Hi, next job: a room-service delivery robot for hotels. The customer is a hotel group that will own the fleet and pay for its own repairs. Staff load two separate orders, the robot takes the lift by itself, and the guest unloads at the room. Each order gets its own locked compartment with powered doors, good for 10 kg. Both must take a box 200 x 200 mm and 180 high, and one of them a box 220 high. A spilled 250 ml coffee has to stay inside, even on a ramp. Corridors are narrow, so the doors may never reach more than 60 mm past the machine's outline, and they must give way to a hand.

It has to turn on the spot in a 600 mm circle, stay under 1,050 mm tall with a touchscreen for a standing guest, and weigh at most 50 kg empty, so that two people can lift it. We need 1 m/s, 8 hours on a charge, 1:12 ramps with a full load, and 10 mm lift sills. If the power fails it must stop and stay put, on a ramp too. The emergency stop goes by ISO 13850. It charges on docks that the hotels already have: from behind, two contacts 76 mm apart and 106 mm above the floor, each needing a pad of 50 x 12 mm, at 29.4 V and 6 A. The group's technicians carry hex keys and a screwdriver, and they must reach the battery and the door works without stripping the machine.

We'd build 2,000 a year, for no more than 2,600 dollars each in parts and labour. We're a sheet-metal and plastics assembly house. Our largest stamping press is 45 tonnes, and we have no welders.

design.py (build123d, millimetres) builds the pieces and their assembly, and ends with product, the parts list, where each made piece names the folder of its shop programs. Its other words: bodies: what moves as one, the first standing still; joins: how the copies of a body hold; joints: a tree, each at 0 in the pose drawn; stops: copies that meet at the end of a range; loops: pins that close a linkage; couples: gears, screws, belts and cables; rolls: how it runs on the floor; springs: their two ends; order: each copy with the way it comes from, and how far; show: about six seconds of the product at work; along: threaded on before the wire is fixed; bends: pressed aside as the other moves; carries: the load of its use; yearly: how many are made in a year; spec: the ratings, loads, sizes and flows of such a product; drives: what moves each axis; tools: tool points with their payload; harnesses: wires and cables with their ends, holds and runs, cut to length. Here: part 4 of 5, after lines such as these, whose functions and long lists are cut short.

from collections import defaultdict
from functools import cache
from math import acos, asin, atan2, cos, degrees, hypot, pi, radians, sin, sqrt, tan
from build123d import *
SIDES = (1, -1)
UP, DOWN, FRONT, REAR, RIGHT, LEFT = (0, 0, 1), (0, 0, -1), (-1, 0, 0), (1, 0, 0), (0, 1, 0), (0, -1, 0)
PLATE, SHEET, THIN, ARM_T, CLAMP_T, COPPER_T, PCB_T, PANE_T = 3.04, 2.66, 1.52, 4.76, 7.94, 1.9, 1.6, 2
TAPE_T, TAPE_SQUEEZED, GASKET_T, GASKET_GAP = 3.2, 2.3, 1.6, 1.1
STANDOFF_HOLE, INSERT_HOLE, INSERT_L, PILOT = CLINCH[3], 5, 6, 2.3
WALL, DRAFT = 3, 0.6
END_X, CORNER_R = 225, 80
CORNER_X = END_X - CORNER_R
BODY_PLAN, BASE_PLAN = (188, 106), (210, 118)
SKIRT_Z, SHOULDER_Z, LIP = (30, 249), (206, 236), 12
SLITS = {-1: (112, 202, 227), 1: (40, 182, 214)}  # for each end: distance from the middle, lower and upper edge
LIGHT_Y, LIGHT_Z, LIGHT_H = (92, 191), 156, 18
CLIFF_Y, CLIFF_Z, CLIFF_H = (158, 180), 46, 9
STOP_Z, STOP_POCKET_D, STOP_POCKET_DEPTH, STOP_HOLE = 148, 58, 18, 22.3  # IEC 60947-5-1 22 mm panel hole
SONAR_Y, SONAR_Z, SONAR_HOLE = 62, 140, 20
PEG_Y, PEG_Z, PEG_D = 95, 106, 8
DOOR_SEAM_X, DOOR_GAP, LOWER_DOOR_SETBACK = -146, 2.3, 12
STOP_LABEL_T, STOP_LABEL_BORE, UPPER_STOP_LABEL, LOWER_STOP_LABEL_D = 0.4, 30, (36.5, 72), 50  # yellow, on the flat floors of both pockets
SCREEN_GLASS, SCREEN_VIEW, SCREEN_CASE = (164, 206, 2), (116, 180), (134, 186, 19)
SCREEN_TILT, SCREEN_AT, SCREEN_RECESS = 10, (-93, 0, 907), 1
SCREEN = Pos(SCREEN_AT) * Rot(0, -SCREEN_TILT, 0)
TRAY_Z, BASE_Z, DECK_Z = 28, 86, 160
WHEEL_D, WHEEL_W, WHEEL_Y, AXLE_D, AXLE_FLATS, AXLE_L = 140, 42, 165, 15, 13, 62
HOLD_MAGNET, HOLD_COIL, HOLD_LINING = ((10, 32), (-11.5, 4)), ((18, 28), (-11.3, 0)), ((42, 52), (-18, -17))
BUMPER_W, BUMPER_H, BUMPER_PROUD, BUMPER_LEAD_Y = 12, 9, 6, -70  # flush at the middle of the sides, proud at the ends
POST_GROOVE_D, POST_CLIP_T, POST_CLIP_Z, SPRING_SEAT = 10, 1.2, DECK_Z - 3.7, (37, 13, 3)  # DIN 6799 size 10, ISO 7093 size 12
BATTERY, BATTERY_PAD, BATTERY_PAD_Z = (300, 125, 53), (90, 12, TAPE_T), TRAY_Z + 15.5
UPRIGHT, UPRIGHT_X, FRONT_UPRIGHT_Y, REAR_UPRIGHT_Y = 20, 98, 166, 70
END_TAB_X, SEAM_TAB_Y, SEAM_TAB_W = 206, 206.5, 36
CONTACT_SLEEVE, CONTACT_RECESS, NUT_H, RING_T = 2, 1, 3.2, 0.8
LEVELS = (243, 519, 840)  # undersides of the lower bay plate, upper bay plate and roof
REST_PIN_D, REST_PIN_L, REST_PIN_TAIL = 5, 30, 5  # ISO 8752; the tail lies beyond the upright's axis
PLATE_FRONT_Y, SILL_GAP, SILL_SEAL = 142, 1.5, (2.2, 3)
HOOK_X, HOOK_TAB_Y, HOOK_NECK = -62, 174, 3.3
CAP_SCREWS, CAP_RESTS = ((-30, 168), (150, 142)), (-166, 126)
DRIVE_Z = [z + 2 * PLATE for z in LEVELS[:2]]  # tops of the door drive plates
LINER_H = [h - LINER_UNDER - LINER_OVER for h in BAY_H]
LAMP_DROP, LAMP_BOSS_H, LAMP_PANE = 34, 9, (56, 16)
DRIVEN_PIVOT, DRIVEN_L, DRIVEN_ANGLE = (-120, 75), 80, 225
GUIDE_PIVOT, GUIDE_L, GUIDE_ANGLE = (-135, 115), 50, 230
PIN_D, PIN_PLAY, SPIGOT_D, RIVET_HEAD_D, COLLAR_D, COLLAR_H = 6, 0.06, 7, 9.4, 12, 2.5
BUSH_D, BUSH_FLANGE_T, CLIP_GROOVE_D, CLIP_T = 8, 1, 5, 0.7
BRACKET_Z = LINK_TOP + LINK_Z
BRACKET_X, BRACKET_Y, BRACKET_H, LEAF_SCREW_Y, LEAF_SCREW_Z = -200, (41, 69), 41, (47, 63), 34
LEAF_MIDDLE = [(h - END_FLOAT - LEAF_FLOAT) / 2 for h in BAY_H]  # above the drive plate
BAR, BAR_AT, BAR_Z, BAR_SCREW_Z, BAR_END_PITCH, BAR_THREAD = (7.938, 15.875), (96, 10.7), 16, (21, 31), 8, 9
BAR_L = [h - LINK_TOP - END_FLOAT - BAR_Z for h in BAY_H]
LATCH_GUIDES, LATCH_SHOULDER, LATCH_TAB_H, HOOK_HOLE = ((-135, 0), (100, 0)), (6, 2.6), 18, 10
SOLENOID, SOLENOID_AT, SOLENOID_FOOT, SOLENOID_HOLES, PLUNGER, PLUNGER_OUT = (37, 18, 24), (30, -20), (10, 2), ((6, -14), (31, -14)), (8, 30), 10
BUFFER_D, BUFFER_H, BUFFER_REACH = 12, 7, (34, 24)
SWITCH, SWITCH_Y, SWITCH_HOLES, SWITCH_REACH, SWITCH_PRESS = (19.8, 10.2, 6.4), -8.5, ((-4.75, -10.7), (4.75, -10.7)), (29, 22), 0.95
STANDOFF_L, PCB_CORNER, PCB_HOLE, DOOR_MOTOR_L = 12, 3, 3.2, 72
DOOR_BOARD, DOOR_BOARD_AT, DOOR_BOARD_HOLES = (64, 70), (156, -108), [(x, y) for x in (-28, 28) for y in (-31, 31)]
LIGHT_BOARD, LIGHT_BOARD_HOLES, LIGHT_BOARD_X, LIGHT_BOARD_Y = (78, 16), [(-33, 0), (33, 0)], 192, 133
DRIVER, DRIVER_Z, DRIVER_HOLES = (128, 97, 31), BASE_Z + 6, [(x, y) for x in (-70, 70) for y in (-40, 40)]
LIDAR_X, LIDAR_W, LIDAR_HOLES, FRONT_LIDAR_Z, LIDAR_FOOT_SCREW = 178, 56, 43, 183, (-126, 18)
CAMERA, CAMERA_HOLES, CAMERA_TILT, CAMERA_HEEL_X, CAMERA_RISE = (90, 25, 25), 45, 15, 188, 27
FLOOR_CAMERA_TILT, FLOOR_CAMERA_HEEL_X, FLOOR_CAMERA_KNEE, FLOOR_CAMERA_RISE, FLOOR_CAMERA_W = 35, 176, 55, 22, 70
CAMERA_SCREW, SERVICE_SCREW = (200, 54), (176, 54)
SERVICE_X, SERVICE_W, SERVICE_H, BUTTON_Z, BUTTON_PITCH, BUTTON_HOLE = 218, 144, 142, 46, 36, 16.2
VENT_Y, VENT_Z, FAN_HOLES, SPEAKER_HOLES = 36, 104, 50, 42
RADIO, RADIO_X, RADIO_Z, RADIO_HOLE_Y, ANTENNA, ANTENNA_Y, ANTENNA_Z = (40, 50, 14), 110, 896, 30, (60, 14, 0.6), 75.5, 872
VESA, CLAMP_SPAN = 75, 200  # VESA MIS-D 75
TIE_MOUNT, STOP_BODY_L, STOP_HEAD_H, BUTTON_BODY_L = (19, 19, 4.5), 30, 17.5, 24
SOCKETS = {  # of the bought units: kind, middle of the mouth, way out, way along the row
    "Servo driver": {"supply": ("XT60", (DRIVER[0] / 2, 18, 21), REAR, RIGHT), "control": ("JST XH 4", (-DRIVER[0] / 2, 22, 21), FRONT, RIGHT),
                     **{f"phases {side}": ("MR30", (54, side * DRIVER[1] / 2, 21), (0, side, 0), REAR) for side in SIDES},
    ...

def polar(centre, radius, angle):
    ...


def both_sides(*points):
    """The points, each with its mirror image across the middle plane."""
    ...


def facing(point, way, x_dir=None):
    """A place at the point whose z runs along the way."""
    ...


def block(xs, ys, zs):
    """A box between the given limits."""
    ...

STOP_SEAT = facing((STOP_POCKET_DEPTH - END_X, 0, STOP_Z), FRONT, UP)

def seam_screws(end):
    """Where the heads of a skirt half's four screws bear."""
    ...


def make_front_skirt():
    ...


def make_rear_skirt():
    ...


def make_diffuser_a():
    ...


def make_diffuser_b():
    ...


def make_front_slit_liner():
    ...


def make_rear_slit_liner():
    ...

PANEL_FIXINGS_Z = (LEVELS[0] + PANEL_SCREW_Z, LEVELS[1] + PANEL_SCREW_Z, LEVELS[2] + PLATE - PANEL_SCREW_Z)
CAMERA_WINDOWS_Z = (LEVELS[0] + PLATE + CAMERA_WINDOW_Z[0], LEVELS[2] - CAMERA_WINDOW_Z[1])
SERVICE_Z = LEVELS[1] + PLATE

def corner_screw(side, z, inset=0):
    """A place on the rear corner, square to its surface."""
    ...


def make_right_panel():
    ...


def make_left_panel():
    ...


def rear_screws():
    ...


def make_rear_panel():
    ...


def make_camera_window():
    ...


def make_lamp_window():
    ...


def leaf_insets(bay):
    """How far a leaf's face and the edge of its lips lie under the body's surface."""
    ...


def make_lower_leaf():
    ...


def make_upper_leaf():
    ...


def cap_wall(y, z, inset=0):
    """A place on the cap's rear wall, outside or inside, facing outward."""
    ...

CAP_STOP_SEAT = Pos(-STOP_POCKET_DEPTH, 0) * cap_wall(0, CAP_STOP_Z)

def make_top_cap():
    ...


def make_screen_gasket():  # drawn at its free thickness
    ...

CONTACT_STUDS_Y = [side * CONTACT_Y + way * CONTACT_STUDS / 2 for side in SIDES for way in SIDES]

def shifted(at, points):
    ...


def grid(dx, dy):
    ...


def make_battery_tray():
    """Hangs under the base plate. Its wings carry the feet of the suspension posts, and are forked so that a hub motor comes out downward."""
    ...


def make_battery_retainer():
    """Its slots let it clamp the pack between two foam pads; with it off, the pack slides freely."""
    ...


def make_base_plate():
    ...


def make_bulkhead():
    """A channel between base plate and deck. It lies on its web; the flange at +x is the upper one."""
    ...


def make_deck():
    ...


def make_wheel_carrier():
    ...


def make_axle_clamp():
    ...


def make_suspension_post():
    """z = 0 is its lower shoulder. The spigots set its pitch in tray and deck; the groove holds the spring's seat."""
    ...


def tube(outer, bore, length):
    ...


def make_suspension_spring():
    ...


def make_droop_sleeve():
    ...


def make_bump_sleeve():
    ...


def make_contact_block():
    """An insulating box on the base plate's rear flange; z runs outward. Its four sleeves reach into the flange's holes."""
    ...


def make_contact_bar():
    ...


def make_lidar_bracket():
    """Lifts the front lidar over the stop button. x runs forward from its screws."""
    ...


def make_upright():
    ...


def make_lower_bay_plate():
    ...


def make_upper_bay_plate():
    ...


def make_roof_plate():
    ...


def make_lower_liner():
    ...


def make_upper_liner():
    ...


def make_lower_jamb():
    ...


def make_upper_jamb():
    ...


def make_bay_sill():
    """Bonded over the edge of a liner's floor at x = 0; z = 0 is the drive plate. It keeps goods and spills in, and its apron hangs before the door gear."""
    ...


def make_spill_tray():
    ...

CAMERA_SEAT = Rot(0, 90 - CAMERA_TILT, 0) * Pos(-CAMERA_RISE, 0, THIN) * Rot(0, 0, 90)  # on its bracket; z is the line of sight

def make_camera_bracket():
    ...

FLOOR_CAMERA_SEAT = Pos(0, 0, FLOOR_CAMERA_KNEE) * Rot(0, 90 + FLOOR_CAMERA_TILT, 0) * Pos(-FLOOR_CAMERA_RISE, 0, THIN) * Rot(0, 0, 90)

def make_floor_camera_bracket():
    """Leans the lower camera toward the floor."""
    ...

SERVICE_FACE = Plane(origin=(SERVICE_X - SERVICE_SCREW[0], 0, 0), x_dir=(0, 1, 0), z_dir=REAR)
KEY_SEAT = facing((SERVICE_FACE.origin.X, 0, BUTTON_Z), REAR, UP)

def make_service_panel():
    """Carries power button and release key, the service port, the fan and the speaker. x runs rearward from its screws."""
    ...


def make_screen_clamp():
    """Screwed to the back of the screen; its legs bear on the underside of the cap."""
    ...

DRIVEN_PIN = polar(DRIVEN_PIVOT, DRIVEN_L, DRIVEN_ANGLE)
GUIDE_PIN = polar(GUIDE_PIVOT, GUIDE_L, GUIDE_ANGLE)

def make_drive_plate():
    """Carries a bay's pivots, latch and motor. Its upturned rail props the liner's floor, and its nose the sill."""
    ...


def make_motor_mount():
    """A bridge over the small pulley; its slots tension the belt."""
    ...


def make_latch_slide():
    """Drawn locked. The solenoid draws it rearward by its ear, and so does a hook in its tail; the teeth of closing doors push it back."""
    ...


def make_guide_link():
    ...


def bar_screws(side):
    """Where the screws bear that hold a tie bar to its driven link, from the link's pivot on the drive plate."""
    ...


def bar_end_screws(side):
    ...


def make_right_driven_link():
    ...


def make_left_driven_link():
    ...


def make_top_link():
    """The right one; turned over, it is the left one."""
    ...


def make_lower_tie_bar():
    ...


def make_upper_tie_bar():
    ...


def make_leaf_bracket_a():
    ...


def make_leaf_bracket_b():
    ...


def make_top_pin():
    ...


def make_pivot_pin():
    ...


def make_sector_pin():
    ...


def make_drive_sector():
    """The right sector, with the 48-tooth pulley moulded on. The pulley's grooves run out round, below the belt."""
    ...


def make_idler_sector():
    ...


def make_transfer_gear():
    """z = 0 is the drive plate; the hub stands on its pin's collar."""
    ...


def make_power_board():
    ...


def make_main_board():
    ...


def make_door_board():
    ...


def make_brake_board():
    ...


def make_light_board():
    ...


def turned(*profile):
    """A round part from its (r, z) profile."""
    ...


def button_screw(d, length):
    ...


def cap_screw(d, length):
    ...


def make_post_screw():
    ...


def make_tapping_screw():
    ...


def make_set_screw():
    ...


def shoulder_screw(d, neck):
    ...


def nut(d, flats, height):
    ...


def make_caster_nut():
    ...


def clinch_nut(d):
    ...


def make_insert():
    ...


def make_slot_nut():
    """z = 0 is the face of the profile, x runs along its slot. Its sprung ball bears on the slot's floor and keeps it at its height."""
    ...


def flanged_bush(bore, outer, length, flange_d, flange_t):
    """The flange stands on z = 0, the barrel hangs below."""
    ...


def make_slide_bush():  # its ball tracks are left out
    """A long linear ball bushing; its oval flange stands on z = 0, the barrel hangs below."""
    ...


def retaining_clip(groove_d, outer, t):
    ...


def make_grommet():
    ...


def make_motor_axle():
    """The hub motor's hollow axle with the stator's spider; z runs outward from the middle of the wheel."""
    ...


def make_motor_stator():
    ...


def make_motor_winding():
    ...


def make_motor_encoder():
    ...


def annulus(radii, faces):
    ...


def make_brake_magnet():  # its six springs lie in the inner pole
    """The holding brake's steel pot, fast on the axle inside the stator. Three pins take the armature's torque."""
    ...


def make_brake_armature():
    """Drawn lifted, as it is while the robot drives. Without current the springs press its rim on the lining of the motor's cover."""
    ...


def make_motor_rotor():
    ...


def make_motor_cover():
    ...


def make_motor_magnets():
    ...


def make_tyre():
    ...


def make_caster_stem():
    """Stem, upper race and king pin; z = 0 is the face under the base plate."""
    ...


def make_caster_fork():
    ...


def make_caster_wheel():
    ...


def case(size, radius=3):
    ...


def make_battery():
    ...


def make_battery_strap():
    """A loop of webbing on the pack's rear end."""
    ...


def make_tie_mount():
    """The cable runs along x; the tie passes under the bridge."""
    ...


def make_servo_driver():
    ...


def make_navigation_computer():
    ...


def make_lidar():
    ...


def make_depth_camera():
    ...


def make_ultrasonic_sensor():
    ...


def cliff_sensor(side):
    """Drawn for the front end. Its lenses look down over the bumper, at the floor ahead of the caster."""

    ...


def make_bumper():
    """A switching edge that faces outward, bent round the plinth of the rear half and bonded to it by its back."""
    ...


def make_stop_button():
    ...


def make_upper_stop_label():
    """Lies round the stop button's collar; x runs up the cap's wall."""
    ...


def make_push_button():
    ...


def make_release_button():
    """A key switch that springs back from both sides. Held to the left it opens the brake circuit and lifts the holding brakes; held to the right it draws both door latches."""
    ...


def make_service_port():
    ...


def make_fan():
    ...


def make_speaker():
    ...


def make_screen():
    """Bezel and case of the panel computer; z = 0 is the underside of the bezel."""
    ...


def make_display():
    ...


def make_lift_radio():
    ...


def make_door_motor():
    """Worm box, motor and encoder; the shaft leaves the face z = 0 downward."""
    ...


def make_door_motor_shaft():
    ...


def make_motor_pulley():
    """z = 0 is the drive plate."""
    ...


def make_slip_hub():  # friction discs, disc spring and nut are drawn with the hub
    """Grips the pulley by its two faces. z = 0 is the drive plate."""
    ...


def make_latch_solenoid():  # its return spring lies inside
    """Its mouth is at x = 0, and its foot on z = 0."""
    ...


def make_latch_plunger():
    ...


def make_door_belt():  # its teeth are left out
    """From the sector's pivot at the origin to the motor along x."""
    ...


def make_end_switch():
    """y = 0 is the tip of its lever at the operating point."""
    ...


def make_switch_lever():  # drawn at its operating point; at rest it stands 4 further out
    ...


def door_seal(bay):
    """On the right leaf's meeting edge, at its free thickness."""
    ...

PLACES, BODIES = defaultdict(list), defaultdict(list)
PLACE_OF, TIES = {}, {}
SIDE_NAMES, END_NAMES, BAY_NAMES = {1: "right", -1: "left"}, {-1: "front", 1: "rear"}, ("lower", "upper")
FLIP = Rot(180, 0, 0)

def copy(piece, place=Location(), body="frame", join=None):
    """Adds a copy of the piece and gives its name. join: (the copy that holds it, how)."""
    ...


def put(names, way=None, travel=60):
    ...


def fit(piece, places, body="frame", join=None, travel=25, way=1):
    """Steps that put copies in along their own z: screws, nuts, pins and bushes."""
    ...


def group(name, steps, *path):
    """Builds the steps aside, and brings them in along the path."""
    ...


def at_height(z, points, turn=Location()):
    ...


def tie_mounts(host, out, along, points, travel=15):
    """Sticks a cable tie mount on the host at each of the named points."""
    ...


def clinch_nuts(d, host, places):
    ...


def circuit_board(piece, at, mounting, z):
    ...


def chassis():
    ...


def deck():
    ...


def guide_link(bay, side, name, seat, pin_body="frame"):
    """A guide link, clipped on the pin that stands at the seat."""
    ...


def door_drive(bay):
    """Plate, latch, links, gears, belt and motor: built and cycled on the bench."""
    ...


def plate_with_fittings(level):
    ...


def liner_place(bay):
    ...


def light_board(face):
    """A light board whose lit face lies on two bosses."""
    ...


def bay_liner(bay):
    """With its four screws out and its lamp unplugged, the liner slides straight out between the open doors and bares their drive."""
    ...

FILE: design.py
def door_leaf(bay, side):
    """A leaf with its brackets. Its lower pins drop into the links."""
    name, body = BAY_NAMES[bay].title(), f"{BAY_NAMES[bay]} {SIDE_NAMES[side]} leaf"
    place = Pos(0, 0, DRIVE_Z[bay] + LEAF_MIDDLE[bay]) * Rot(90 - 90 * side, 0, 0)
    door = copy(f"{name} leaf", place, body)
    steps = put(door)
    if side > 0:
        steps += put(copy(f"{name} door seal", place * Pos(leaf_insets(bay)[0] - END_X, DOOR_GAP / 2), body, (door, "glue")), LEFT)
    for hand, piece, turn in ((1, "Leaf bracket A", Location()), (-1, "Leaf bracket B", FLIP)):
        level = place * turn * Pos(0, 0, BRACKET_Z - LEAF_MIDDLE[bay])
        bosses = [level * facing((BRACKET_X, hand * y, LEAF_SCREW_Z), REAR) for y in LEAF_SCREW_Y]
        steps += fit("Insert", bosses, body, (door, "press"))
        bracket = copy(piece, level * Pos(BRACKET_X, 0), body)
        pins = fit("Pivot pin", [level * Pos(x, hand * y) * FLIP for x, y in (DRIVEN_PIN, GUIDE_PIN)], body, (bracket, "stake"))
        steps += group(f"{body} bracket {piece[-1]}", put(bracket) + pins, (70, 0, 0))
        steps += fit("Screw M4x8", [boss * Pos(0, 0, PLATE) for boss in bosses], body)
    return group(body, steps, (0, 0, 9), (0, side * 16, 0), (-120, 0, 0))


def doors(bay):
    """Tie bars, leaves, top links and top guide links, all fitted in view. The next plate brings four fixed, pointed pins."""
    bars, leaves, top = [], [], BAR_Z + BAR_L[bay]
    for side in SIDES:
        name = f"{BAY_NAMES[bay]} {SIDE_NAMES[side]}"
        body, root = f"{name} driven link", Pos(DRIVEN_PIVOT[0], side * DRIVEN_PIVOT[1], DRIVE_Z[bay]) * Rot(0, 0, side * DRIVEN_ANGLE)
        bars += put(copy(f"{BAY_NAMES[bay].title()} tie bar", root * Pos(BAR_AT[0], -side * BAR_AT[1], BAR_Z), body), UP)
        bars += fit("Screw M4x12", [root * screw for screw in bar_screws(side)], body, travel=14)
        link = copy("Top link", root * Pos(0, 0, top + ARM_T / 2) * Rot(90 - 90 * side, 0, 0) * Pos(0, 0, -ARM_T / 2), body)
        bushes = fit("Link bush", [root * Pos(0, 0, top + ARM_T), root * Pos(DRIVEN_L, 0, top) * FLIP], body, (link, "press"))
        leaves += door_leaf(bay, side) + group(f"{name} top link", put(link) + bushes, (0, 0, 35))
        leaves += fit("Screw M4x12", [root * screw for screw in at_height(top + ARM_T, bar_end_screws(side))], body)
        seat = Pos(GUIDE_PIN[0], side * GUIDE_PIN[1], DRIVE_Z[bay] + 2 * LEAF_MIDDLE[bay] - BRACKET_Z) * Rot(0, 0, side * GUIDE_ANGLE + 180)
        leaves += guide_link(bay, side, "top guide link", seat, f"{name} leaf")
    return bars + leaves


def depth_camera(level):
    """On the lower bay plate it sees the floor from 135 mm before the skin; under the roof it sees table tops, and the floor from 820 mm."""
    if level:
        piece, heel, seat = "Camera bracket", Pos(CAMERA_HEEL_X, 0, LEVELS[2]) * FLIP, CAMERA_SEAT * Rot(0, 0, 180)
    else:
        piece, heel, seat = "Floor camera bracket", Pos(FLOOR_CAMERA_HEEL_X, 0, LEVELS[0] + PLATE), FLOOR_CAMERA_SEAT
    steps = put(copy(piece, heel)) + fit("Depth camera", [heel * seat], travel=30)
    steps += fit("Screw M3x6", [heel * seat * Pos(side * CAMERA_HOLES / 2, 0, -THIN) * FLIP for side in SIDES])
    steps = group(f"depth camera {level}", steps, (0, 0, -40 if level else 40), (80, 0, 0))
    return steps + fit("Screw M4x8", [heel * Pos(p) for p in both_sides((CAMERA_SCREW[0] - heel.position.X, CAMERA_SCREW[1], THIN))])


def service_panel():
    place = Pos(SERVICE_SCREW[0], 0, SERVICE_Z)
    face = place * Location(SERVICE_FACE)
    panel = copy("Service panel", place)
    vents = (("Fan", -VENT_Y, FAN_HOLES, "Screw M3x20", 15), ("Speaker", VENT_Y, SPEAKER_HOLES, "Screw M3x6", 3))
    steps = put(panel) + clinch_nuts(3, panel, [face * Pos(p) for _, y, pitch, *_ in vents for p in shifted((y, VENT_Z), grid(pitch, pitch))])
    key = place * KEY_SEAT
    steps += fit("Release button", [key], travel=45) + fit("Stop button nut", [key * Pos(0, 0, -THIN) * FLIP], travel=40)
    for side, piece in zip(SIDES, ("Service port", "Power button")):
        seat = face * Pos(side * BUTTON_PITCH, BUTTON_Z)
        steps += fit(piece, [seat], travel=35) + fit("Button nut", [seat * Pos(0, 0, -THIN) * FLIP], travel=35)
    for piece, y, pitch, screw, grip in vents:
        seat = face * Pos(y, VENT_Z, -THIN) * FLIP
        steps += fit(piece, [seat]) + fit(screw, [seat * p for p in at_height(grip, grid(pitch, pitch))])
    return group("service panel", steps, (0, 0, 10), (90, 0, 0)) + fit("Screw M4x8", at_height(SERVICE_Z + THIN, both_sides(SERVICE_SCREW)))


SCREEN_SEAT = SCREEN * Pos(0, 0, GASKET_GAP - SCREEN_RECESS)


def stop_button(seat, label, shell):
    """A stop button, with its yellow background stuck to the shell first."""
    return fit(label, [seat], join=(shell, "glue")) + fit("Stop button", [seat], travel=60) + fit("Stop button nut", [seat * Pos(0, 0, -WALL) * FLIP], travel=40)


def top_cap():
    cap, back = copy("Top cap"), SCREEN_SEAT * Pos(0, 0, -SCREEN_CASE[2] - THIN)
    steps = put(cap) + fit("Insert", at_height(LEVELS[2] + PLATE, both_sides(*CAP_SCREWS), FLIP), join=(cap, "press"))
    steps += fit("Screen gasket", [SCREEN * Pos(0, 0, -SCREEN_RECESS)], join=(cap, "glue"))
    screen = copy("Screen", SCREEN_SEAT)
    steps += put([screen, copy("Display", SCREEN_SEAT, join=(screen, "glue"))], tuple(SCREEN.z_axis.direction))
    steps += fit("Screen clamp", [back * Rot(0, 0, 90)], travel=80, way=-1)
    steps += fit("Screw M4x8", [back * place for place in at_height(0, grid(VESA, VESA), FLIP)])
    aerials = [Rot(0, 0, turn) * cap_wall(y, ANTENNA_Z, WALL) * FLIP * Rot(0, 0, 90) for turn, y in ((180, 0), (0, -ANTENNA_Y), (0, ANTENNA_Y))]
    steps += fit("Antenna", aerials, join=(cap, "glue"))
    steps += stop_button(CAP_STOP_SEAT, "Upper stop label", cap)
    steps += fit("Lift radio", [Pos(RADIO_X, 0, RADIO_Z) * FLIP], travel=60) + fit("Tapping screw", at_height(RADIO_Z - 3, both_sides((RADIO_X, RADIO_HOLE_Y)), FLIP))
    return group("top cap", steps, (0, 0, 60)) + fit("Screw M4x8", at_height(LEVELS[2], both_sides(*CAP_SCREWS), FLIP))


def skirt(end):
    turn, inward = Rot(0, 0, 90 - 90 * end), (-end, 0, 0)
    shell = copy(f"{END_NAMES[end].title()} skirt")
    steps = put(shell)
    for side, piece in ((1, "Diffuser A"), (-1, "Diffuser B")):
        steps += put(copy(piece, turn, join=(shell, "glue")), inward, 230)
        steps += light_board(turn * facing((LIGHT_BOARD_X, side * LIGHT_BOARD_Y, LIGHT_Z), REAR, (0, side, 0)))
    steps += put(copy("Bumper", turn, join=(shell, "glue")), (end, 0, 0), 230)
    wall, high = end * (END_X - WALL), SLITS[end][1] - 20
    steps += tie_mounts(shell, inward, RIGHT, {f"{END_NAMES[end]} {side}": (wall, side * (59 - 3 * end), high) for side in SIDES})
    steps += tie_mounts(shell, inward, UP, {f"{END_NAMES[end]} low {side}": (wall, side * 82, 72) for side in SIDES})
    steps += put([copy(f"{SIDE_NAMES[side].title()} cliff sensor", turn * Rot(0, 0, 180), join=(shell, "glue")) for side in SIDES], inward, 230)
    if end < 0:
        steps += stop_button(STOP_SEAT, "Lower stop label", shell)
    else:
        steps += fit("Ultrasonic sensor", [facing(p, REAR) for p in both_sides((END_X, SONAR_Y, SONAR_Z))], join=(shell, "snap"))
    return group(f"{END_NAMES[end]} skirt", steps, (end * 240, 0, 0)) + fit("Black seam screw" if end > 0 else "White seam screw", seam_screws(end))


def trunk_mounts():
    """Power rises along the left rear upright, data along the right one."""
    steps = []
    for upright, side, name, heights in (("Upright-4", -1, "power", (310, 452, 586, 690, 790)), ("Upright-3", 1, "data", (310, 452, 586, 690, 768))):
        steps += tie_mounts(upright, (0, side, 0), UP, {f"{name} {k}": (UPRIGHT_X, side * (REAR_UPRIGHT_Y + UPRIGHT / 2), z) for k, z in enumerate(heights, 1)}, 120)
    return steps


def panels():
    steps = []
    for side in SIDES:
        panel = copy(f"{SIDE_NAMES[side].title()} panel")
        bosses = [facing((HOOK_X, side * (HOOK_TAB_Y + 0.1), z), (0, -side, 0)) for z in PANEL_FIXINGS_Z]
        hooked = put(panel) + fit("Insert", bosses, join=(panel, "press")) + fit("Panel stud", bosses)
        steps += group(f"{SIDE_NAMES[side]} panel", hooked, (20, 0, 0), (0, side * 120, 0))
        steps += fit("Panel screw", [corner_screw(side, z) for z in PANEL_FIXINGS_Z])
    panel = copy("Rear panel")
    windows = fit("Camera window", [facing((END_X - WALL, 0, z), FRONT, (0, 1, 0)) for z in CAMERA_WINDOWS_Z], join=(panel, "glue"))
    return steps + group("rear panel", put(panel) + windows, (60, 0, 0)) + fit("Panel screw", rear_screws())


ORDER = chassis() + deck()
for bay in (0, 1):
    ORDER += plate_with_fittings(bay) + door_drive(bay)
    ORDER += circuit_board("Door board", DOOR_BOARD_AT, DOOR_BOARD_HOLES, LEVELS[bay] + STANDOFF_L)
    ORDER += service_panel() if bay else depth_camera(0)
    ORDER += bay_liner(bay) + doors(bay)
ORDER += plate_with_fittings(2) + trunk_mounts() + top_cap() + skirt(-1) + skirt(1) + panels()


# ---------------------------------------------------------------- wiring

# The nets of the boards' plugs, from pin 1
LINK_PINS = ["+12V_AUX", "+5V", "GND", "STOP_FEED", "STOP_LINK", "GND", "CAN_H", "CAN_L", "RS485_A", "RS485_B", "DRIVER_LINK", "CORNER_LIGHT",
             "GND", "REAR_CLIFF_R", "REAR_CLIFF_L", "REAR_BUMPER", "STOP_SENSE", "RELEASE_SENSE", "BRAKE_OFF", "DOCK_SENSE", "DRIVE_SENSE", "POWER_KEY", "POWER_HOLD", "DRIVE_ON"]
BRAKE_PINS, BRAKE_KEY_PINS, LATCH_KEY_PINS, LATCH_PINS, FAN_PINS = ["BRAKE_P", "BRAKE_N"], ["BRAKE_P", "BRAKE_LOOP"], ["KEY_FEED", "RELEASE"], ["LATCH", "GND"], ["+12V_AUX", "GND"]
HOLD_PINS, HOLD_KEY_PINS = ["HOLD_COIL", "GND"], ["HOLD_FEED", "HOLD_COIL"]
DOOR_PINS = ["+24V_DOOR", "GND", "CAN_H", "CAN_L"] + LATCH_KEY_PINS
TRUNK_PINS = DOOR_PINS + ["+12V", "GND", "POWER_ON", "GND", *FAN_PINS, "STOP_LINK", "STOP_RETURN", "DRIVER_LINK", "GND", *HOLD_KEY_PINS]
SKIRT_PINS = {end: ["+12V_AUX", "CORNER_LIGHT"] * 2 + [f"{name}_BUMPER", "GND", "+5V", "GND", f"{name}_CLIFF_R", "+5V", "GND", f"{name}_CLIFF_L"] for end, name in ((-1, "FRONT"), (1, "REAR"))}
SONAR_PINS = ["+5V", "GND", "RS485_A", "RS485_B"]
FRONT_PINS, REAR_PINS = SKIRT_PINS[-1] + ["STOP_FEED", "STOP_LINK", "DRIVER_STOP", "DRIVER_LINK"], SKIRT_PINS[1] + SONAR_PINS * 2
GAUGE_PINS, CONTROL_PINS, SERIAL_PINS = ["CAN_H", "CAN_L"], ["CAN_H", "CAN_L", "DRIVER_STOP", "GND"], ["HOST_TX", "HOST_RX", "GND"]
DOOR_MOTOR_PINS, SWITCH_PINS, LAMP_PINS = ["MOTOR_A", "GND", "HALL_A", "HALL_B", "HALL_FEED", "MOTOR_B"], ["SHUT", "GND", "OPEN", "GND"], ["+12V_LAMP", "LAMP"]

PHASES, ENCODER_PINS = ["U", "V", "W"], ["+5V_ENC", "GND", "HALL_U", "HALL_V", "HALL_W", "ENC_A", "ENC_B", "NTC"]
UART_PINS = ["+5V", "GND", "TX", "RX"]
COLOURS = {"GND": "black", "PACK": "red", "DOCK": "red", "CAN_H": "yellow", "CAN_L": "green", "RS485_A": "blue", "RS485_B": "grey", "U": "yellow", "V": "green", "W": "blue"}


def listed(vector):
    return [round(v, 3) + 0.0 for v in vector]


def end_on(name, by, at, out, row=None, **more):
    """A cable's end on a copy, given in the piece's own coordinates."""
    place = PLACE_OF[name] * facing(at, out, row)
    return {"on": name, "by": by, "at": listed(place.position), "out": listed(place.z_axis.direction), "row": listed(place.x_axis.direction), **more}


def socket(name, which, **more):
    return end_on(name, *SOCKETS[name.rsplit("-", 1)[0]][which], **more)


def plug(board_copy, ref, **more):
    return {"board": board_copy, "ref": ref, **more}


def tie(name, bundle):
    place = PLACE_OF[TIES[name]] * Pos(0, 0, TIE_MOUNT[2] + bundle / 2 + 0.2)
    return {"tie": TIES[name], "at": listed(place.position), "along": listed(place.x_axis.direction)}


def wires(nets, start, finish, size, amps, first=1, to=1):
    """A wire for each net, from the pins that begin at first to the pins that begin at to."""
    return [[net, f"{start}.{first + k}", f"{finish}.{to + k}", f"{size} {COLOURS.get(net, 'red' if net[0] == '+' else 'white')}", amps] for k, net in enumerate(nets)]


def lead(name, after, a, b, way, nets, size, amps, cover="twisted", holds=None):
    """A harness with two ends."""
    return {"name": name, "after": after, "ends": {"a": a, "b": b}, "holds": holds or {},
            "runs": [{"via": ["a", *way, "b"], **({"cover": cover} if cover else {})}], "wires": wires(nets, "a", "b", size, amps)}


POWER, MAIN, SERVO, HOST, PANEL = "Power board-1", "Main board-1", "Servo driver-1", "Navigation computer-1", "Screen-1"


def motor_harness(side):
    """Leaves the hollow axle, and stands in a loop that takes the suspension's travel. The holding brake shares the plug of the phases."""
    return {"name": f"{SIDE_NAMES[side].title()} hub motor", "after": MAIN,
            "ends": {"motor": end_on(f"Motor axle-{SIDES.index(side) + 1}", "lead", (0, 0, -AXLE_L), DOWN, REAR, pitch=0),
                     "phases": plug(f"Brake board-{SIDES.index(side) + 1}", "J1"), "encoder": socket(SERVO, f"encoder {side}")},
            "holds": {"t": tie(f"motor {side}", 6.6)},
            "runs": [{"via": ["motor", 125, [0, side * 77, 86], [-9, side * 77, 110], [-30, side * 86, 118], [-51, side * 84, 105], "t"], "cover": "braid"},
                     ["t", 84, [-30, side * 56, 97], [-4, side * 56, 99], [13, side * 66, 105], "encoder"],
                     ["t", 120, [-30, side * 56, 102], [-4, side * 57, 116], [20, side * 68, 129], [36, side * 75, 129], "phases"]],
            "wires": wires(PHASES, "motor", "phases", "AWG18 silicone", 7) + wires(ENCODER_PINS, "motor", "encoder", "AWG28 silicone", 0.05, first=4)
                     + wires(HOLD_PINS, "motor", "phases", "AWG22 silicone", 0.65, first=12, to=4)}


def brake_harnesses(side):
    """The phases go on from the brake board to the driver; rectified, they go to the brake relays of the power board, beside the holding brake's feed."""
    name, card = SIDE_NAMES[side].title(), f"Brake board-{SIDES.index(side) + 1}"
    relays = plug(POWER, "J9" if side > 0 else "J10", keyed="the two brake sockets are in parallel, so either will do")
    if side > 0:
        way, holds = [96, [94, -88, 124], [68, -72, 130], [46, -62, 130], "t-1", 77, "t1", 48, [42, 56, 128]], {f"t{k}": tie(f"brake {k}", 3.9) for k in SIDES}
    else:
        way, holds = [85, [96, -101, 130], [80, -94, 132], [54, -93, 128]], None
    brake = lead(f"{name} brake", MAIN, relays, plug(card, "J3"), way, BRAKE_PINS, "AWG20 silicone", 4.4, holds=holds)
    brake["wires"] += wires(HOLD_PINS, "a", "b", "AWG26 silicone", 0.65, first=3, to=3)
    return [lead(f"{name} phases", MAIN, plug(card, "J2"), socket(SERVO, f"phases {side}"), [45, [56, side * 81, 108], [55, side * 76, 118]], PHASES, "AWG18 silicone", 7, None), brake]

def base_harnesses():
    rings = {name: {"on": f"Contact nut-{n}", "by": "ring M4", "at": [END_TAB_X - CONTACT_SLEEVE - NUT_H, CONTACT_STUDS_Y[n - 1], PEG_Z], "out": list(UP), "row": list(FRONT)}
             for name, n in (("plus", 1), ("minus", 4))}
    pack = [end_on("Battery-1", "lead", (BATTERY[0] / 2, y, 34), REAR, RIGHT) for y in (21, 8)]
    return [
        *map(motor_harness, SIDES), *brake_harnesses(1), *brake_harnesses(-1),
        lead("Battery", "@battery retainer", plug(POWER, "J1", keyed="too short to reach the driver, and labelled"), pack[0], [145, [170, 19, 146], [182, 20, 128], [181, 20, 86], [168, 21, 66]], ["GND", "PACK"], "AWG14 silicone", 15, None),
        lead("Battery gauge", "@battery retainer", plug(POWER, "J8"), pack[1], [125, [172, -10, 126], [180, 8, 108], [180, 11, 84], [168, 9, 66]], GAUGE_PINS, "AWG26", 0.05),
        {"name": "Charging", "after": MAIN, "ends": {"board": plug(POWER, "J3"), **rings}, "holds": {"y": {"at": [178, 74, 142], "along": [1, -1, 0]}},
         "runs": [["board", 38, "y"], ["y", 45, "plus"], ["y", 150, [193, 40, 140], [196, -36, 138], "minus"]],
         "wires": wires(["GND"], "board", "minus", "AWG18 silicone", 6) + wires(["DOCK"], "board", "plus", "AWG18 silicone", 6, first=2)},
        lead("Driver supply", MAIN, plug(POWER, "J2"), socket(SERVO, "supply"), [75, [110, 18, 143], [98, 18, 128], [90, 18, 115]], ["GND", "+24V_DRIVE"], "AWG14 silicone", 12, None),
        lead("Board link", MAIN, plug(POWER, "J5"), plug(MAIN, "J1"), [114, [85, -18, 136], "t", 132, [-100, -6, 137]], LINK_PINS, "AWG26", 0.4, "braid", {"t": tie("link", 6.6)}),
        lead("Driver control", MAIN, plug(MAIN, "J2"), socket(SERVO, "control"), [70, [-108, 25, 125], [-84, 23, 116]], CONTROL_PINS, "AWG26", 0.05),
    ]


def deck_harnesses():
    lidars = [end_on(f"Lidar-{n}", "lead", (-LIDAR_W / 2, 0, 5), FRONT, RIGHT) for n in (1, 2)]
    return [
        lead("Computer supply", "@deck", plug(POWER, "J6"), socket(HOST, "supply"), [128, [88, -43, 128], [68, -38, 134], [56, -35, 152], [52, -34, 172]], ["+12V_PC", "GND"], "AWG20", 2),
        lead("Computer serial", MAIN, plug(MAIN, "J3"), socket(HOST, "serial"), [132, [-100, -36, 128], "t", 145, [50, -27, 140], [54, -26, 172]], SERIAL_PINS, "AWG26", 0.02,
             holds={"t": tie("serial", 2.2)}),
        lead("Rear lidar", TIES["lidar"], lidars[0], socket(HOST, "lidar 1"), [75, "t", 80], UART_PINS, "AWG28", 0.4, holds={"t": tie("lidar", 2)}),
        lead("Front lidar", HOST, lidars[1], socket(HOST, "lidar -1"), [45], UART_PINS, "AWG28", 0.4),
    ]


def bay_harnesses(bay):
    name, card, z = BAY_NAMES[bay].title(), f"Door board-{bay + 1}", DRIVE_Z[bay]
    lamp_z = round(liner_place(bay).position.Z + LINER_H[bay] / 2 - LAMP_DROP)
    switches = {state: end_on(f"End switch-{2 * bay + n}", "solder", (-4, SWITCH_Y - SWITCH[1] / 2 - 3, SWITCH[2] / 2), out, REAR, pitch=8)
                for state, n, out in (("shut", 1, UP), ("open", 2, LEFT))}
    return [
        lead(f"{name} door motor", card, plug(card, "J3"), socket(f"Door motor-{bay + 1}", "plug"), [50, [143, -79, z + 37]], DOOR_MOTOR_PINS, "AWG26", 0.5, None),
        lead(f"{name} latch", card, plug(card, "J6"), end_on(f"Latch solenoid-{bay + 1}", "lead", (SOLENOID[0], -4, 8), REAR, RIGHT),
             [80, [164, -68, z + 32], [166, -57, z + 14], "t", 85, [88, -34, z + 8], [106, -52, z + 5]], LATCH_PINS, "AWG26", 0.35, holds={"t": tie(f"latch {bay}", 2)}),
        {"name": f"{name} end switches", "after": card, "ends": {"board": plug(card, "J4"), **switches},
         "holds": {"t1": tie(f"door board {bay}", 2.4), "t2": tie(f"switches {bay}", 2.4)},
         "runs": [["board", 95, [128, -136, z + 30], [104, -135, z + 14], "t1", 92, "t2"], ["t2", 122, [-60, -124, z + 10], [-108, -114, z + 20], "shut"], ["t2", 90, [-70, -139, z + 5], "open"]],
         "wires": wires(SWITCH_PINS[:2], "board", "shut", "AWG26", 0.01) + wires(SWITCH_PINS[2:], "board", "open", "AWG26", 0.01, first=3)},
        lead(f"{name} bay lamp", f"@{BAY_NAMES[bay]} liner", plug(card, "J5"), plug(f"Light board-{bay + 1}", "J1"), [150, [150, -66, z + 62], "t1", (65, 112)[bay], "t2", 70, [118, -10, lamp_z - 14]],
             LAMP_PINS, "AWG26", 0.05, holds={f"t{k}": tie(f"lamp {bay} {k}", 2) for k in (1, 2)}),
    ]


def fan_plug(out, mates):
    """One half of the inline pair at which the fan is changed."""
    return {"by": "JST SM 2", "at": [168, -88, SERVICE_Z + VENT_Z], "out": list(out), "row": list(UP), "mates": mates}


def fan_harness():
    return lead("Fan", "@service panel", end_on("Fan-1", "lead", (-30, 0, 5), FRONT, RIGHT), fan_plug(REAR, "Power trunk.fan"), [42, [205, -84, 626]], FAN_PINS, "AWG26", 0.1)


def power_trunk():
    """Threaded upward from the base. The leads of both trunks to the cap lie in loops on the roof, so that the cap lifts 250 mm before it is unplugged."""
    either = "the two bus sockets are in parallel, so either will do"
    bus = {name: plug(f"Door board-{n}", ref, keyed=either) for name, n, ref in (("lower", 1, "J1"), ("onward", 1, "J2"), ("upper", 2, "J1"), ("last", 2, "J2"))}
    cores = []
    for start, finish, share in (("board", "lower", 1), ("onward", "upper", 0.5)):
        for first, size, amps in ((0, "AWG22", 1.6 * share), (2, "AWG26", 0.05), (4, "AWG26", 0.7 * share)):
            cores += wires(DOOR_PINS, start, finish, size, amps)[first:first + 2]
    for nets, first, finish, size, amps in ((2, 7, "screen", "AWG22", 1), (2, 9, "power", "AWG24", 0.01), (2, 11, "fan", "AWG26", 0.1), (4, 13, "stop", "AWG26", 0.1)):
        cores += wires(TRUNK_PINS[first - 1:][:nets], "board", finish, size, amps, first)
    cores += wires(BRAKE_KEY_PINS, "brake", "key", "AWG18 silicone", 8.7) + wires(LATCH_KEY_PINS, "last", "key", "AWG22", 0.7, first=5, to=3)
    cores += wires(HOLD_KEY_PINS, "board", "key", "AWG26", 1.3, first=17, to=5)
    return {"name": "Power trunk", "after": TIES["data 1"],
            "ends": {"board": plug(POWER, "J4"), "brake": plug(POWER, "J11"), **bus, "screen": socket(PANEL, "supply"), "stop": socket("Stop button-1", "contacts"),
                     "fan": fan_plug(FRONT, "Fan.b"), "key": socket("Release button-1", "contacts"),
                     "power": end_on("Power button-1", "spade 2.8", (0, 0, -BUTTON_BODY_L), DOWN, REAR, pitch=7)},
            "holds": {**{f"t{k}": tie(f"power {k - 1}", 7.8 if k < 5 else 4.2) for k in range(1, 7)},
                      "y0": {"at": [76, -76, 137], "along": list(FRONT)}, "y": {"at": [128, -86, 616], "along": list(REAR)}},
            "runs": [{"via": ["board", 48, [96, -75, 134], "y0"], "cover": "braid"}, {"via": ["brake", 75, [101, -108, 138], [92, -84, 139], "y0"], "cover": "twisted"},
                     {"via": ["y0", 105, [57, -73, 150], [58, -76, 172], [84, -90, 180], "t1", 120, [100, -102, 244], "t2", 144, "t3", 142, [100, -102, 520], "t4"], "cover": "braid"},
                     ["t2", 125, [114, -104, 340], [131, -117, 310], "lower"], ["onward", 192, [116, -92, 390], "t3"], ["t4", 125, [114, -104, 616], [131, -117, 586], "upper"],
                     ["t4", 54, [106, -86, 612], "y"], ["last", 85, [128, -97, 585], [116, -91, 606], "y"], ["y", 33, "fan"],
                     ["y", 110, [160, -68, 606], [166, -40, 578], "power"], ["y", 145, [152, -62, 614], [164, -14, 596], [167, -2, 574], "key"],
                     ["t4", 106, "t5", 102, "t6"],
                     {"via": ["t6", 460, [98, -108, 842], [86, -116, 860], [40, -125, 847], [-40, -118, 847], [-66, -80, 847], [-30, -45, 847], [22, -45, 858], [34, -60, 895], "screen"], "cover": "twisted"},
                     {"via": ["t6", 375, [104, -103, 842], [102, -88, 858], [66, -45, 847], [50, 10, 847], [76, 50, 847], [112, 34, 848], [138, 4, 862], "stop"], "cover": "twisted"}],
            "wires": cores}


def data_trunk():
    far = {"lower": socket("Depth camera-1", "usb"), "upper": socket("Depth camera-2", "usb"), "port": end_on("Service port-1", "lead", (0, 0, -BUTTON_BODY_L), DOWN, REAR)}
    return {"name": "Data trunk", "after": TIES["data 1"],
            "ends": {**{f"usb{k}": socket(HOST, f"usb {k}", keyed="any USB socket will do") for k in range(3)}, **far, "host": socket(HOST, "ethernet"), "screen": socket(PANEL, "ethernet"),
                     "audio": socket(PANEL, "speaker"), "speaker": end_on("Speaker-1", "solder", (0, 0, 20), UP, REAR, pitch=10)},
            "holds": {"t0": tie("data", 9), **{f"t{k}": tie(f"data {k}", 9 if k == 1 else 7.6) for k in range(1, 6)}},
            "runs": [*[[f"usb{k}", 90 + 22 * k, [-28 - 22 * k, 118, 181], "t0"] for k in range(3)], ["host", 70, [-14, 112, 180], "t0"],
                     {"via": ["t0", 210, [72, 120, 180], [99, 106, 215], [100, 103, 244], "t1", 144, "t2", 142, [100, 102, 520], "t3", 106, "t4", 80, "t5"], "cover": "ties"},
                     ["t1", 190, [124, 98, 358], [172, 112, 338], [198, 92, 312], "lower"], ["t3", 185, [122, 86, 632], [152, 62, 610], [164, 42, 574], "port"],
                     ["t5", 154, [118, 98, 803], [172, 102, 810], "upper"],
                     ["t5", 480, [101, 103, 842], [84, 102, 868], [30, 102, 848], [-40, 98, 847], [-66, 60, 847], [-30, 24, 847], [30, 26, 856], [52, 40, 890], "screen"],
                     {"via": ["speaker", 145, [165, 44, 630], [108, 82, 655], "t4"], "cover": "twisted"},
                     {"via": ["t5", 440, [98, 110, 842], [88, 124, 858], [40, 146, 847], [-50, 146, 847], [-62, 122, 847], [-10, 116, 850], [22, 96, 872], [15, 76, 902], "audio"], "cover": "twisted"}],
            "wires": wires(["SPEAKER+", "SPEAKER-"], "audio", "speaker", "AWG26", 0.8),
            "cables": [*[{"kind": "USB cable", "d": 3.6, "from": f"usb{k}", "to": name, "amps": 0.5} for k, name in enumerate(far)],
                       {"kind": "Cat6 slim patch cable", "d": 3.6, "from": "host", "to": "screen"}]}


def cap_harnesses():
    """All within the cap, and plugged on the bench."""

    def aerial(name, n, radio, way, **holds):
        return {"name": f"{name} antenna", "after": "Lift radio-1", "ends": {"a": end_on(f"Antenna-{n}", "lead", (0, 0, ANTENNA[2]), UP, REAR), "b": radio},
                "holds": holds, "runs": [["a", *way, "b"]], "cables": [{"kind": "coax 1.13", "d": 1.13, "from": "a", "to": "b"}]}

    taped = SCREEN_SEAT * Pos(-VESA / 2, 15, -SCREEN_CASE[2] - THIN - 0.7)
    tape = {"by": "tape", "on": "Screen clamp-1", "at": listed(taped.position), "along": listed(taped.x_axis.direction)}
    return [
        aerial("Wi-Fi", 1, socket(PANEL, "Wi-Fi", exit=list(RIGHT)), [102, "t", 142, [-36, 28, 886], [-19, 30, 898]], t=tape),
        aerial("4G", 2, socket(PANEL, "4G", exit=list(LEFT)), [267, [150, -62, 888], [10, -50, 905]]),
        aerial("Lift radio", 3, socket("Lift radio-1", "antenna", exit=list(REAR)), [138, [152, 22, 882], [188, 68, 874]]),
        lead("Lift radio", "Lift radio-1", socket("Lift radio-1", "serial"), socket(PANEL, "radio"), [120, [35, -5, 893]], UART_PINS, "AWG28", 0.1),
    ]


def skirt_harness(end):
    """One plug for all that a skirt half carries. A loop lets it be plugged before the half is pushed home."""
    name, near = END_NAMES[end], -end
    ends = {"board": plug(POWER, "J7") if end > 0 else plug(MAIN, "J4"),
            "bumper": end_on(f"Bumper-{1 + (end > 0)}", "lead", (END_X + BUMPER_PROUD - BUMPER_W, BUMPER_LEAD_Y, SKIRT_Z[0] - 3), FRONT, RIGHT)}
    holds = {f"t{side}": tie(f"{name} {side}", 4.8 if side == near else 3) for side in SIDES}
    holds.update({f"low{side}": tie(f"{name} low {side}", 2.6) for side in SIDES})
    holds["y"] = {"at": [end * 213, near * (36 - 4 * end), SLITS[end][1] - 41], "along": list(UP)}
    runs = [["y", 36, f"t{near}"], ["y", 106 - 6 * end, f"t{-near}"], [f"low{near}", 64, [end * 205, near * 74, 40], "bumper"]]
    cores = wires([f"{name.upper()}_BUMPER", "GND"], "board", "bumper", "AWG26", 0.01, first=5)
    for k, side in enumerate(SIDES):
        ends[f"light{side}"] = plug(f"Light board-{4 + end + SIDES.index(side * end)}", "J1")
        runs.append([f"t{side}", 108, [end * 200, side * 88, 168], [end * 170, side * 116, 160], f"light{side}"])
        cores += wires(["+12V_AUX>+12V_LAMP", "CORNER_LIGHT>LAMP"], "board", f"light{side}", "AWG26", 0.05, first=1 + 2 * k)
        x, y = polar((CORNER_X, BASE_PLAN[1]), CORNER_R - 6, 30)
        hand = near * side
        ends[f"cliff{side}"] = end_on(f"{SIDE_NAMES[hand].title()} cliff sensor-{1 + (end > 0)}", "lead", (-x, hand * y, CLIFF_Z), (-1, -2 * hand, 0), UP)
        runs.append([f"t{side}", 116 - 10 * end, [end * 216, side * 81, 146], f"low{side}"])
        runs.append([f"low{side}", 95, [end * 217, side * 100, 50], [end * 218, side * 128, CLIFF_Z + 3], f"cliff{side}"])
        cores += wires(SKIRT_PINS[end][6 + 3 * k:9 + 3 * k], "board", f"cliff{side}", "AWG26", 0.03, first=7 + 3 * k)
        if end > 0:
            ends[f"sonar{side}"] = end_on(f"Ultrasonic sensor-{k + 1}", "lead", (0, 0, -20), DOWN, REAR)
            runs.append([f"t{side}", 78, [207, side * 78, 161], [189, side * 76, 151], f"sonar{side}"])
            cores += wires(SONAR_PINS, "board", f"sonar{side}", "AWG26", 0.03, first=13 + 4 * k)
    if end < 0:
        ends["stop"] = socket("Stop button-2", "contacts")
        runs.append(["y", 110, [-200, 35, 174], [-168, 34, 156], [-158, 12, STOP_Z], "stop"])
        cores += wires(FRONT_PINS[12:], "board", "stop", "AWG26", 0.05, first=13)
    loop = [[200, -32, 126], [180, -45, 132], [184, -90, 142], [166, -95, 132]] if end > 0 else [[-208, 48, 138], [-195, 85, 132], [-176, 66, 134]]
    runs.append({"via": ["y", 150, *loop, "board"], "cover": "braid"})
    return {"name": f"{name.title()} skirt", "after": "Stop button nut-3" if end < 0 else "Ultrasonic sensor-2", "ends": ends, "holds": holds, "runs": runs, "wires": cores}


# Rails, all from the power board:
#   PACK        25.2 V, 20 A fuse     battery (Battery); charged at 29.4 V 6 A through an 8 A fuse and diodes (Charging)
#   +24V_DRIVE  12 A, 30 A peak       precharge (10 ohm) and relay K1, both switched by the main board, to the servo driver (Driver supply)
#   +24V_DOOR   1.6 A, 3 A fuse       relay K2, to both door boards (Power trunk), which limit each motor to 0.85 A and make their own 12 V and 3.3 V
#   COIL        75 mA, 0.3 A fuse     behind both stop buttons, to K1 and the brake relays K3 and K4; cut off under 16 V
#   HOLD_FEED   0.13 A, 1.1 A fuse    ahead of the main switch, through K5 or the release key (Power trunk) to both holding brakes, which take 1.3 A for 0.2 s as they lift
#   KEY_FEED    0.7 A, 0.75 A fuse    ahead of the main switch, through the release key to both latches (Power trunk)
#   +12V_PC     2 A of 3              computer (Computer supply), which feeds lidars and cameras
#   +12V        1.4 A of 3            screen (Power trunk); through a 1.1 A fuse as +12V_AUX to fan and corner lights
#   +5V         0.4 A, 1.1 A fuse     main board (Board link), cliff and ultrasonic sensors
# Drivers and inputs:
#   hub motors, Hall sensors, encoders   servo driver (Right and Left hub motor, phases), on CAN (Driver control); it starts at 0.5 m/s2 and stops at 1.5, less what a slope adds
#   wheel brakes                         the brake boards rectify the phases (Right and Left brake); at rest K3 loads them with 0.9 ohm, which gives 2.1 m/s2 at most,
#                                        and K4 shorts them. The main board lifts both only with K1 closed, and has the driver test the circuit at each start
#   holding brakes, spring-applied       K5 lifts them with K3 and K4 (Right and Left brake, hub motor). Once K3 is at rest, K5 drops as soon as the wheels are slower
#                                        than 0.3 m/s, and with K4 at the latest
#   door motors, encoders, end switches  DRV8870 and inputs of the door boards (door motor, end switches); latch solenoids (latch) and bay lamps (bay lamp)
#   two stop buttons, in series          one channel drops K2 at once, and K1 and the brake relays after 0.2 s; the other makes the driver brake (Front skirt, Power trunk)
#   release key, only while held         left: its own contacts open the brake circuit and lift the holding brakes; right: it draws the latches; both even when off or stopped (Power trunk)
#   bumpers, cliff and ultrasonic sensors, corner lights   main board (Front skirt; Rear skirt and Board link)
#   power button, fan                    power board (Power trunk, Fan); button or dock wakes it, and the main board holds it on until the computers have shut down
#   lidars, cameras, service port        computer (Front and Rear lidar, Data trunk)
#   speaker, lift radio, antennas        screen (Data trunk, Lift radio, antennas)
HARNESSES = [*base_harnesses(), *deck_harnesses(), *bay_harnesses(0), *bay_harnesses(1), fan_harness(), power_trunk(), data_trunk(), *cap_harnesses(), *map(skirt_harness, SIDES)]


def placed(piece, shape):
    return [place * shape for place in PLACES[piece]]


if __name__ == "__main__":
    assembly = Compound(children=[
        *placed("Battery tray", make_battery_tray()),  # Battery tray
        *placed("Clinch nut M5", clinch_nut(5)),  # Clinch nut M5
        *placed("Clinch nut M4", clinch_nut(4)),  # Clinch nut M4
        *placed("Suspension post", make_suspension_post()),  # Suspension post
        *placed("Post screw", make_post_screw()),  # Post screw
        *placed("Droop sleeve", make_droop_sleeve()),  # Droop sleeve
        *placed("Wheel carrier", make_wheel_carrier()),  # Wheel carrier
        *placed("Slide bush", make_slide_bush()),  # Slide bush
        *placed("Bush screw", cap_screw(4, 10)),  # Bush screw
        *placed("Motor axle", make_motor_axle()),  # Motor axle
        *placed("Motor stator", make_motor_stator()),  # Motor stator
        *placed("Motor winding", make_motor_winding()),  # Motor winding
        *placed("Motor encoder", make_motor_encoder()),  # Motor encoder
        *placed("Brake magnet", make_brake_magnet()),  # Brake magnet
        *placed("Brake coil", annulus(*HOLD_COIL)),  # Brake coil
        *placed("Brake armature", make_brake_armature()),  # Brake armature
        *placed("Brake lining", annulus(*HOLD_LINING)),  # Brake lining
        *placed("Motor rotor", make_motor_rotor()),  # Motor rotor
        *placed("Motor cover", make_motor_cover()),  # Motor cover
        *placed("Motor magnets", make_motor_magnets()),  # Motor magnets
        *placed("Tyre", make_tyre()),  # Tyre
        *placed("Motor bearing", tube(32, AXLE_D + 0.06, 9)),  # Motor bearing
        *placed("Axle clamp", make_axle_clamp()),  # Axle clamp
        *placed("Clamp screw", cap_screw(6, 20)),  # Clamp screw
        *placed("Base plate", make_base_plate()),  # Base plate
        *placed("Board standoff", tube(STANDOFF_HOLE, 3, STANDOFF_L)),  # Board standoff
        *placed("Driver standoff", tube(STANDOFF_HOLE, 3, DRIVER_Z - BASE_Z)),  # Driver standoff
        *placed("Grommet", make_grommet()),  # Grommet
        *placed("Tie mount", make_tie_mount()),  # Tie mount
        *placed("Caster stem", make_caster_stem()),  # Caster stem
        *placed("Caster fork", make_caster_fork()),  # Caster fork
        *placed("Caster wheel", make_caster_wheel()),  # Caster wheel
        *placed("Caster nut", make_caster_nut()),  # Caster nut
        *placed("Contact block", make_contact_block()),  # Contact block
        *placed("Contact bar", make_contact_bar()),  # Contact bar
        *placed("Contact stud", turned((0, 0), (2, 0), (2, 30), (0, 30))),  # Contact stud
        *placed("Contact nut", nut(4, 7, NUT_H)),  # Contact nut
        *placed("Tapping screw", make_tapping_screw()),  # Tapping screw
        *placed("Screw M5x8", button_screw(5, 8)),  # Screw M5x8
        *placed("Servo driver", make_servo_driver()),  # Servo driver
        *placed("Screw M3x8", button_screw(3, 8)),  # Screw M3x8
        *placed("Brake board", make_brake_board()),  # Brake board
        *placed("Bulkhead", make_bulkhead()),  # Bulkhead
        *placed("Screw M5x12", button_screw(5, 12)),  # Screw M5x12
        *placed("Power board", make_power_board()),  # Power board
        *placed("Screw M3x6", button_screw(3, 6)),  # Screw M3x6
        *placed("Main board", make_main_board()),  # Main board
        *placed("Bump sleeve", make_bump_sleeve()),  # Bump sleeve
        *placed("Suspension spring", make_suspension_spring()),  # Suspension spring
        *placed("Spring seat", tube(*SPRING_SEAT)),  # Spring seat
        *placed("Post clip", retaining_clip(POST_GROOVE_D, 20, POST_CLIP_T)),  # Post clip
        *placed("Battery", make_battery()),  # Battery
        *placed("Battery strap", make_battery_strap()),  # Battery strap
        *placed("Battery pad", case(BATTERY_PAD)),  # Battery pad
        *placed("Battery retainer", make_battery_retainer()),  # Battery retainer
        *placed("Screw M4x8", button_screw(4, 8)),  # Screw M4x8
        *placed("Deck", make_deck()),  # Deck
        *placed("Lidar", make_lidar()),  # Lidar
        *placed("Lidar screw", cap_screw(2.5, 8)),  # Lidar screw
        *placed("Lidar bracket", make_lidar_bracket()),  # Lidar bracket
        *placed("Navigation computer", make_navigation_computer()),  # Navigation computer
        *placed("Rear slit liner", make_rear_slit_liner()),  # Rear slit liner
        *placed("Front slit liner", make_front_slit_liner()),  # Front slit liner
        *placed("Upright", make_upright()),  # Upright
        *placed("Screw M5x16", button_screw(5, 16)),  # Screw M5x16
        *placed("Lower bay plate", make_lower_bay_plate()),  # Lower bay plate
        *placed("Slot nut", make_slot_nut()),  # Slot nut
        *placed("Rest pin", tube(REST_PIN_D, REST_PIN_D - 2, REST_PIN_L)),  # Rest pin
        *placed("Sill seal", block((-SILL_SEAL[0], 0), (-PLATE_FRONT_Y, PLATE_FRONT_Y), (0, SILL_SEAL[1]))),  # Sill seal
        *placed("Drive plate", make_drive_plate()),  # Drive plate
        *placed("Latch slide", make_latch_slide()),  # Latch slide
        *placed("Latch solenoid", make_latch_solenoid()),  # Latch solenoid
        *placed("Latch plunger", make_latch_plunger()),  # Latch plunger
        *placed("Latch screw", shoulder_screw(*LATCH_SHOULDER)),  # Latch screw
        *placed("Right driven link", make_right_driven_link()),  # Right driven link
        *placed("Link bush", flanged_bush(PIN_D + 0.04, BUSH_D, 3, 12, BUSH_FLANGE_T)),  # Link bush
        *placed("Drive sector", make_drive_sector()),  # Drive sector
        *placed("Sector pin", make_sector_pin()),  # Sector pin
        *placed("E-clip", retaining_clip(CLIP_GROOVE_D, 11, CLIP_T)),  # E-clip
        *placed("Guide link", make_guide_link()),  # Guide link
        *placed("Pivot pin", make_pivot_pin()),  # Pivot pin
        *placed("Left driven link", make_left_driven_link()),  # Left driven link
        *placed("Idler sector", make_idler_sector()),  # Idler sector
        *placed("Transfer gear", make_transfer_gear()),  # Transfer gear
        *placed("Door buffer", tube(BUFFER_D, 3.2, BUFFER_H)),  # Door buffer
        *placed("Screw M3x10", button_screw(3, 10)),  # Screw M3x10
        *placed("End switch", make_end_switch()),  # End switch
        *placed("Switch lever", make_switch_lever()),  # Switch lever
        *placed("Switch screw", cap_screw(2, 10)),  # Switch screw
        *placed("Door motor", make_door_motor()),  # Door motor
        *placed("Door motor shaft", make_door_motor_shaft()),  # Door motor shaft
        *placed("Motor mount", make_motor_mount()),  # Motor mount
        *placed("Motor pulley", make_motor_pulley()),  # Motor pulley
        *placed("Slip hub", make_slip_hub()),  # Slip hub
        *placed("Set screw", make_set_screw()),  # Set screw
        *placed("Door belt", make_door_belt()),  # Door belt
        *placed("Door board", make_door_board()),  # Door board
        *placed("Camera bracket", make_camera_bracket()),  # Camera bracket
        *placed("Floor camera bracket", make_floor_camera_bracket()),  # Floor camera bracket
        *placed("Depth camera", make_depth_camera()),  # Depth camera
        *placed("Lower liner", make_lower_liner()),  # Lower liner
        *placed("Lamp window", make_lamp_window()),  # Lamp window
        *placed("Light board", make_light_board()),  # Light board
        *placed("Bay sill", make_bay_sill()),  # Bay sill
        *placed("Spill tray", make_spill_tray()),  # Spill tray
        *placed("Lower jamb", make_lower_jamb()),  # Lower jamb
        *placed("Lower tie bar", make_lower_tie_bar()),  # Lower tie bar
        *placed("Screw M4x12", button_screw(4, 12)),  # Screw M4x12
        *placed("Top link", make_top_link()),  # Top link
        *placed("Lower leaf", make_lower_leaf()),  # Lower leaf
        *placed("Lower door seal", door_seal(0)),  # Lower door seal
        *placed("Insert", make_insert()),  # Insert
        *placed("Leaf bracket A", make_leaf_bracket_a()),  # Leaf bracket A
        *placed("Leaf bracket B", make_leaf_bracket_b()),  # Leaf bracket B
        *placed("Upper bay plate", make_upper_bay_plate()),  # Upper bay plate
        *placed("Top pin", make_top_pin()),  # Top pin
        *placed("Service panel", make_service_panel()),  # Service panel
        *placed("Clinch nut M3", clinch_nut(3)),  # Clinch nut M3
        *placed("Power button", make_push_button()),  # Power button
        *placed("Button nut", nut(16, 19, 3)),  # Button nut
        *placed("Release button", make_release_button()),  # Release button
        *placed("Service port", make_service_port()),  # Service port
        *placed("Fan", make_fan()),  # Fan
        *placed("Screw M3x20", button_screw(3, 20)),  # Screw M3x20
        *placed("Speaker", make_speaker()),  # Speaker
        *placed("Upper liner", make_upper_liner()),  # Upper liner
        *placed("Upper jamb", make_upper_jamb()),  # Upper jamb
        *placed("Upper tie bar", make_upper_tie_bar()),  # Upper tie bar
        *placed("Upper leaf", make_upper_leaf()),  # Upper leaf
        *placed("Upper door seal", door_seal(1)),  # Upper door seal
        *placed("Roof plate", make_roof_plate()),  # Roof plate
        *placed("Lift radio", make_lift_radio()),  # Lift radio
        *placed("Top cap", make_top_cap()),  # Top cap
        *placed("Screen gasket", make_screen_gasket()),  # Screen gasket
        *placed("Screen", make_screen()),  # Screen
        *placed("Display", make_display()),  # Display
        *placed("Screen clamp", make_screen_clamp()),  # Screen clamp
        *placed("Antenna", case(ANTENNA, 1)),  # Antenna
        *placed("Front skirt", make_front_skirt()),  # Front skirt
        *placed("Diffuser A", make_diffuser_a()),  # Diffuser A
        *placed("Diffuser B", make_diffuser_b()),  # Diffuser B
        *placed("Bumper", make_bumper()),  # Bumper
        *placed("Stop button", make_stop_button()),  # Stop button
        *placed("Stop button nut", nut(22, 27, 5)),  # Stop button nut
        *placed("Upper stop label", make_upper_stop_label()),  # Upper stop label
        *placed("Lower stop label", tube(LOWER_STOP_LABEL_D, STOP_LABEL_BORE, STOP_LABEL_T)),  # Lower stop label
        *placed("Right cliff sensor", cliff_sensor(1)),  # Right cliff sensor
        *placed("Left cliff sensor", cliff_sensor(-1)),  # Left cliff sensor
        *placed("White seam screw", button_screw(5, 10)),  # White seam screw
        *placed("Rear skirt", make_rear_skirt()),  # Rear skirt
        *placed("Ultrasonic sensor", make_ultrasonic_sensor()),  # Ultrasonic sensor
        *placed("Black seam screw", button_screw(5, 10)),  # Black seam screw
        *placed("Right panel", make_right_panel()),  # Right panel
        *placed("Panel stud", shoulder_screw(6, HOOK_NECK)),  # Panel stud
        *placed("Panel screw", button_screw(4, 10)),  # Panel screw
        *placed("Left panel", make_left_panel()),  # Left panel
        *placed("Rear panel", make_rear_panel()),  # Rear panel

        *placed("Camera window", make_camera_window()),  # Camera window
    ])


def made(material, finish, **more):
    return {"material": material, "finish": finish, **more}


def unit(name, finish, grams, **more):
    return {"bought": name, "finish": finish, "grams": grams, **more}
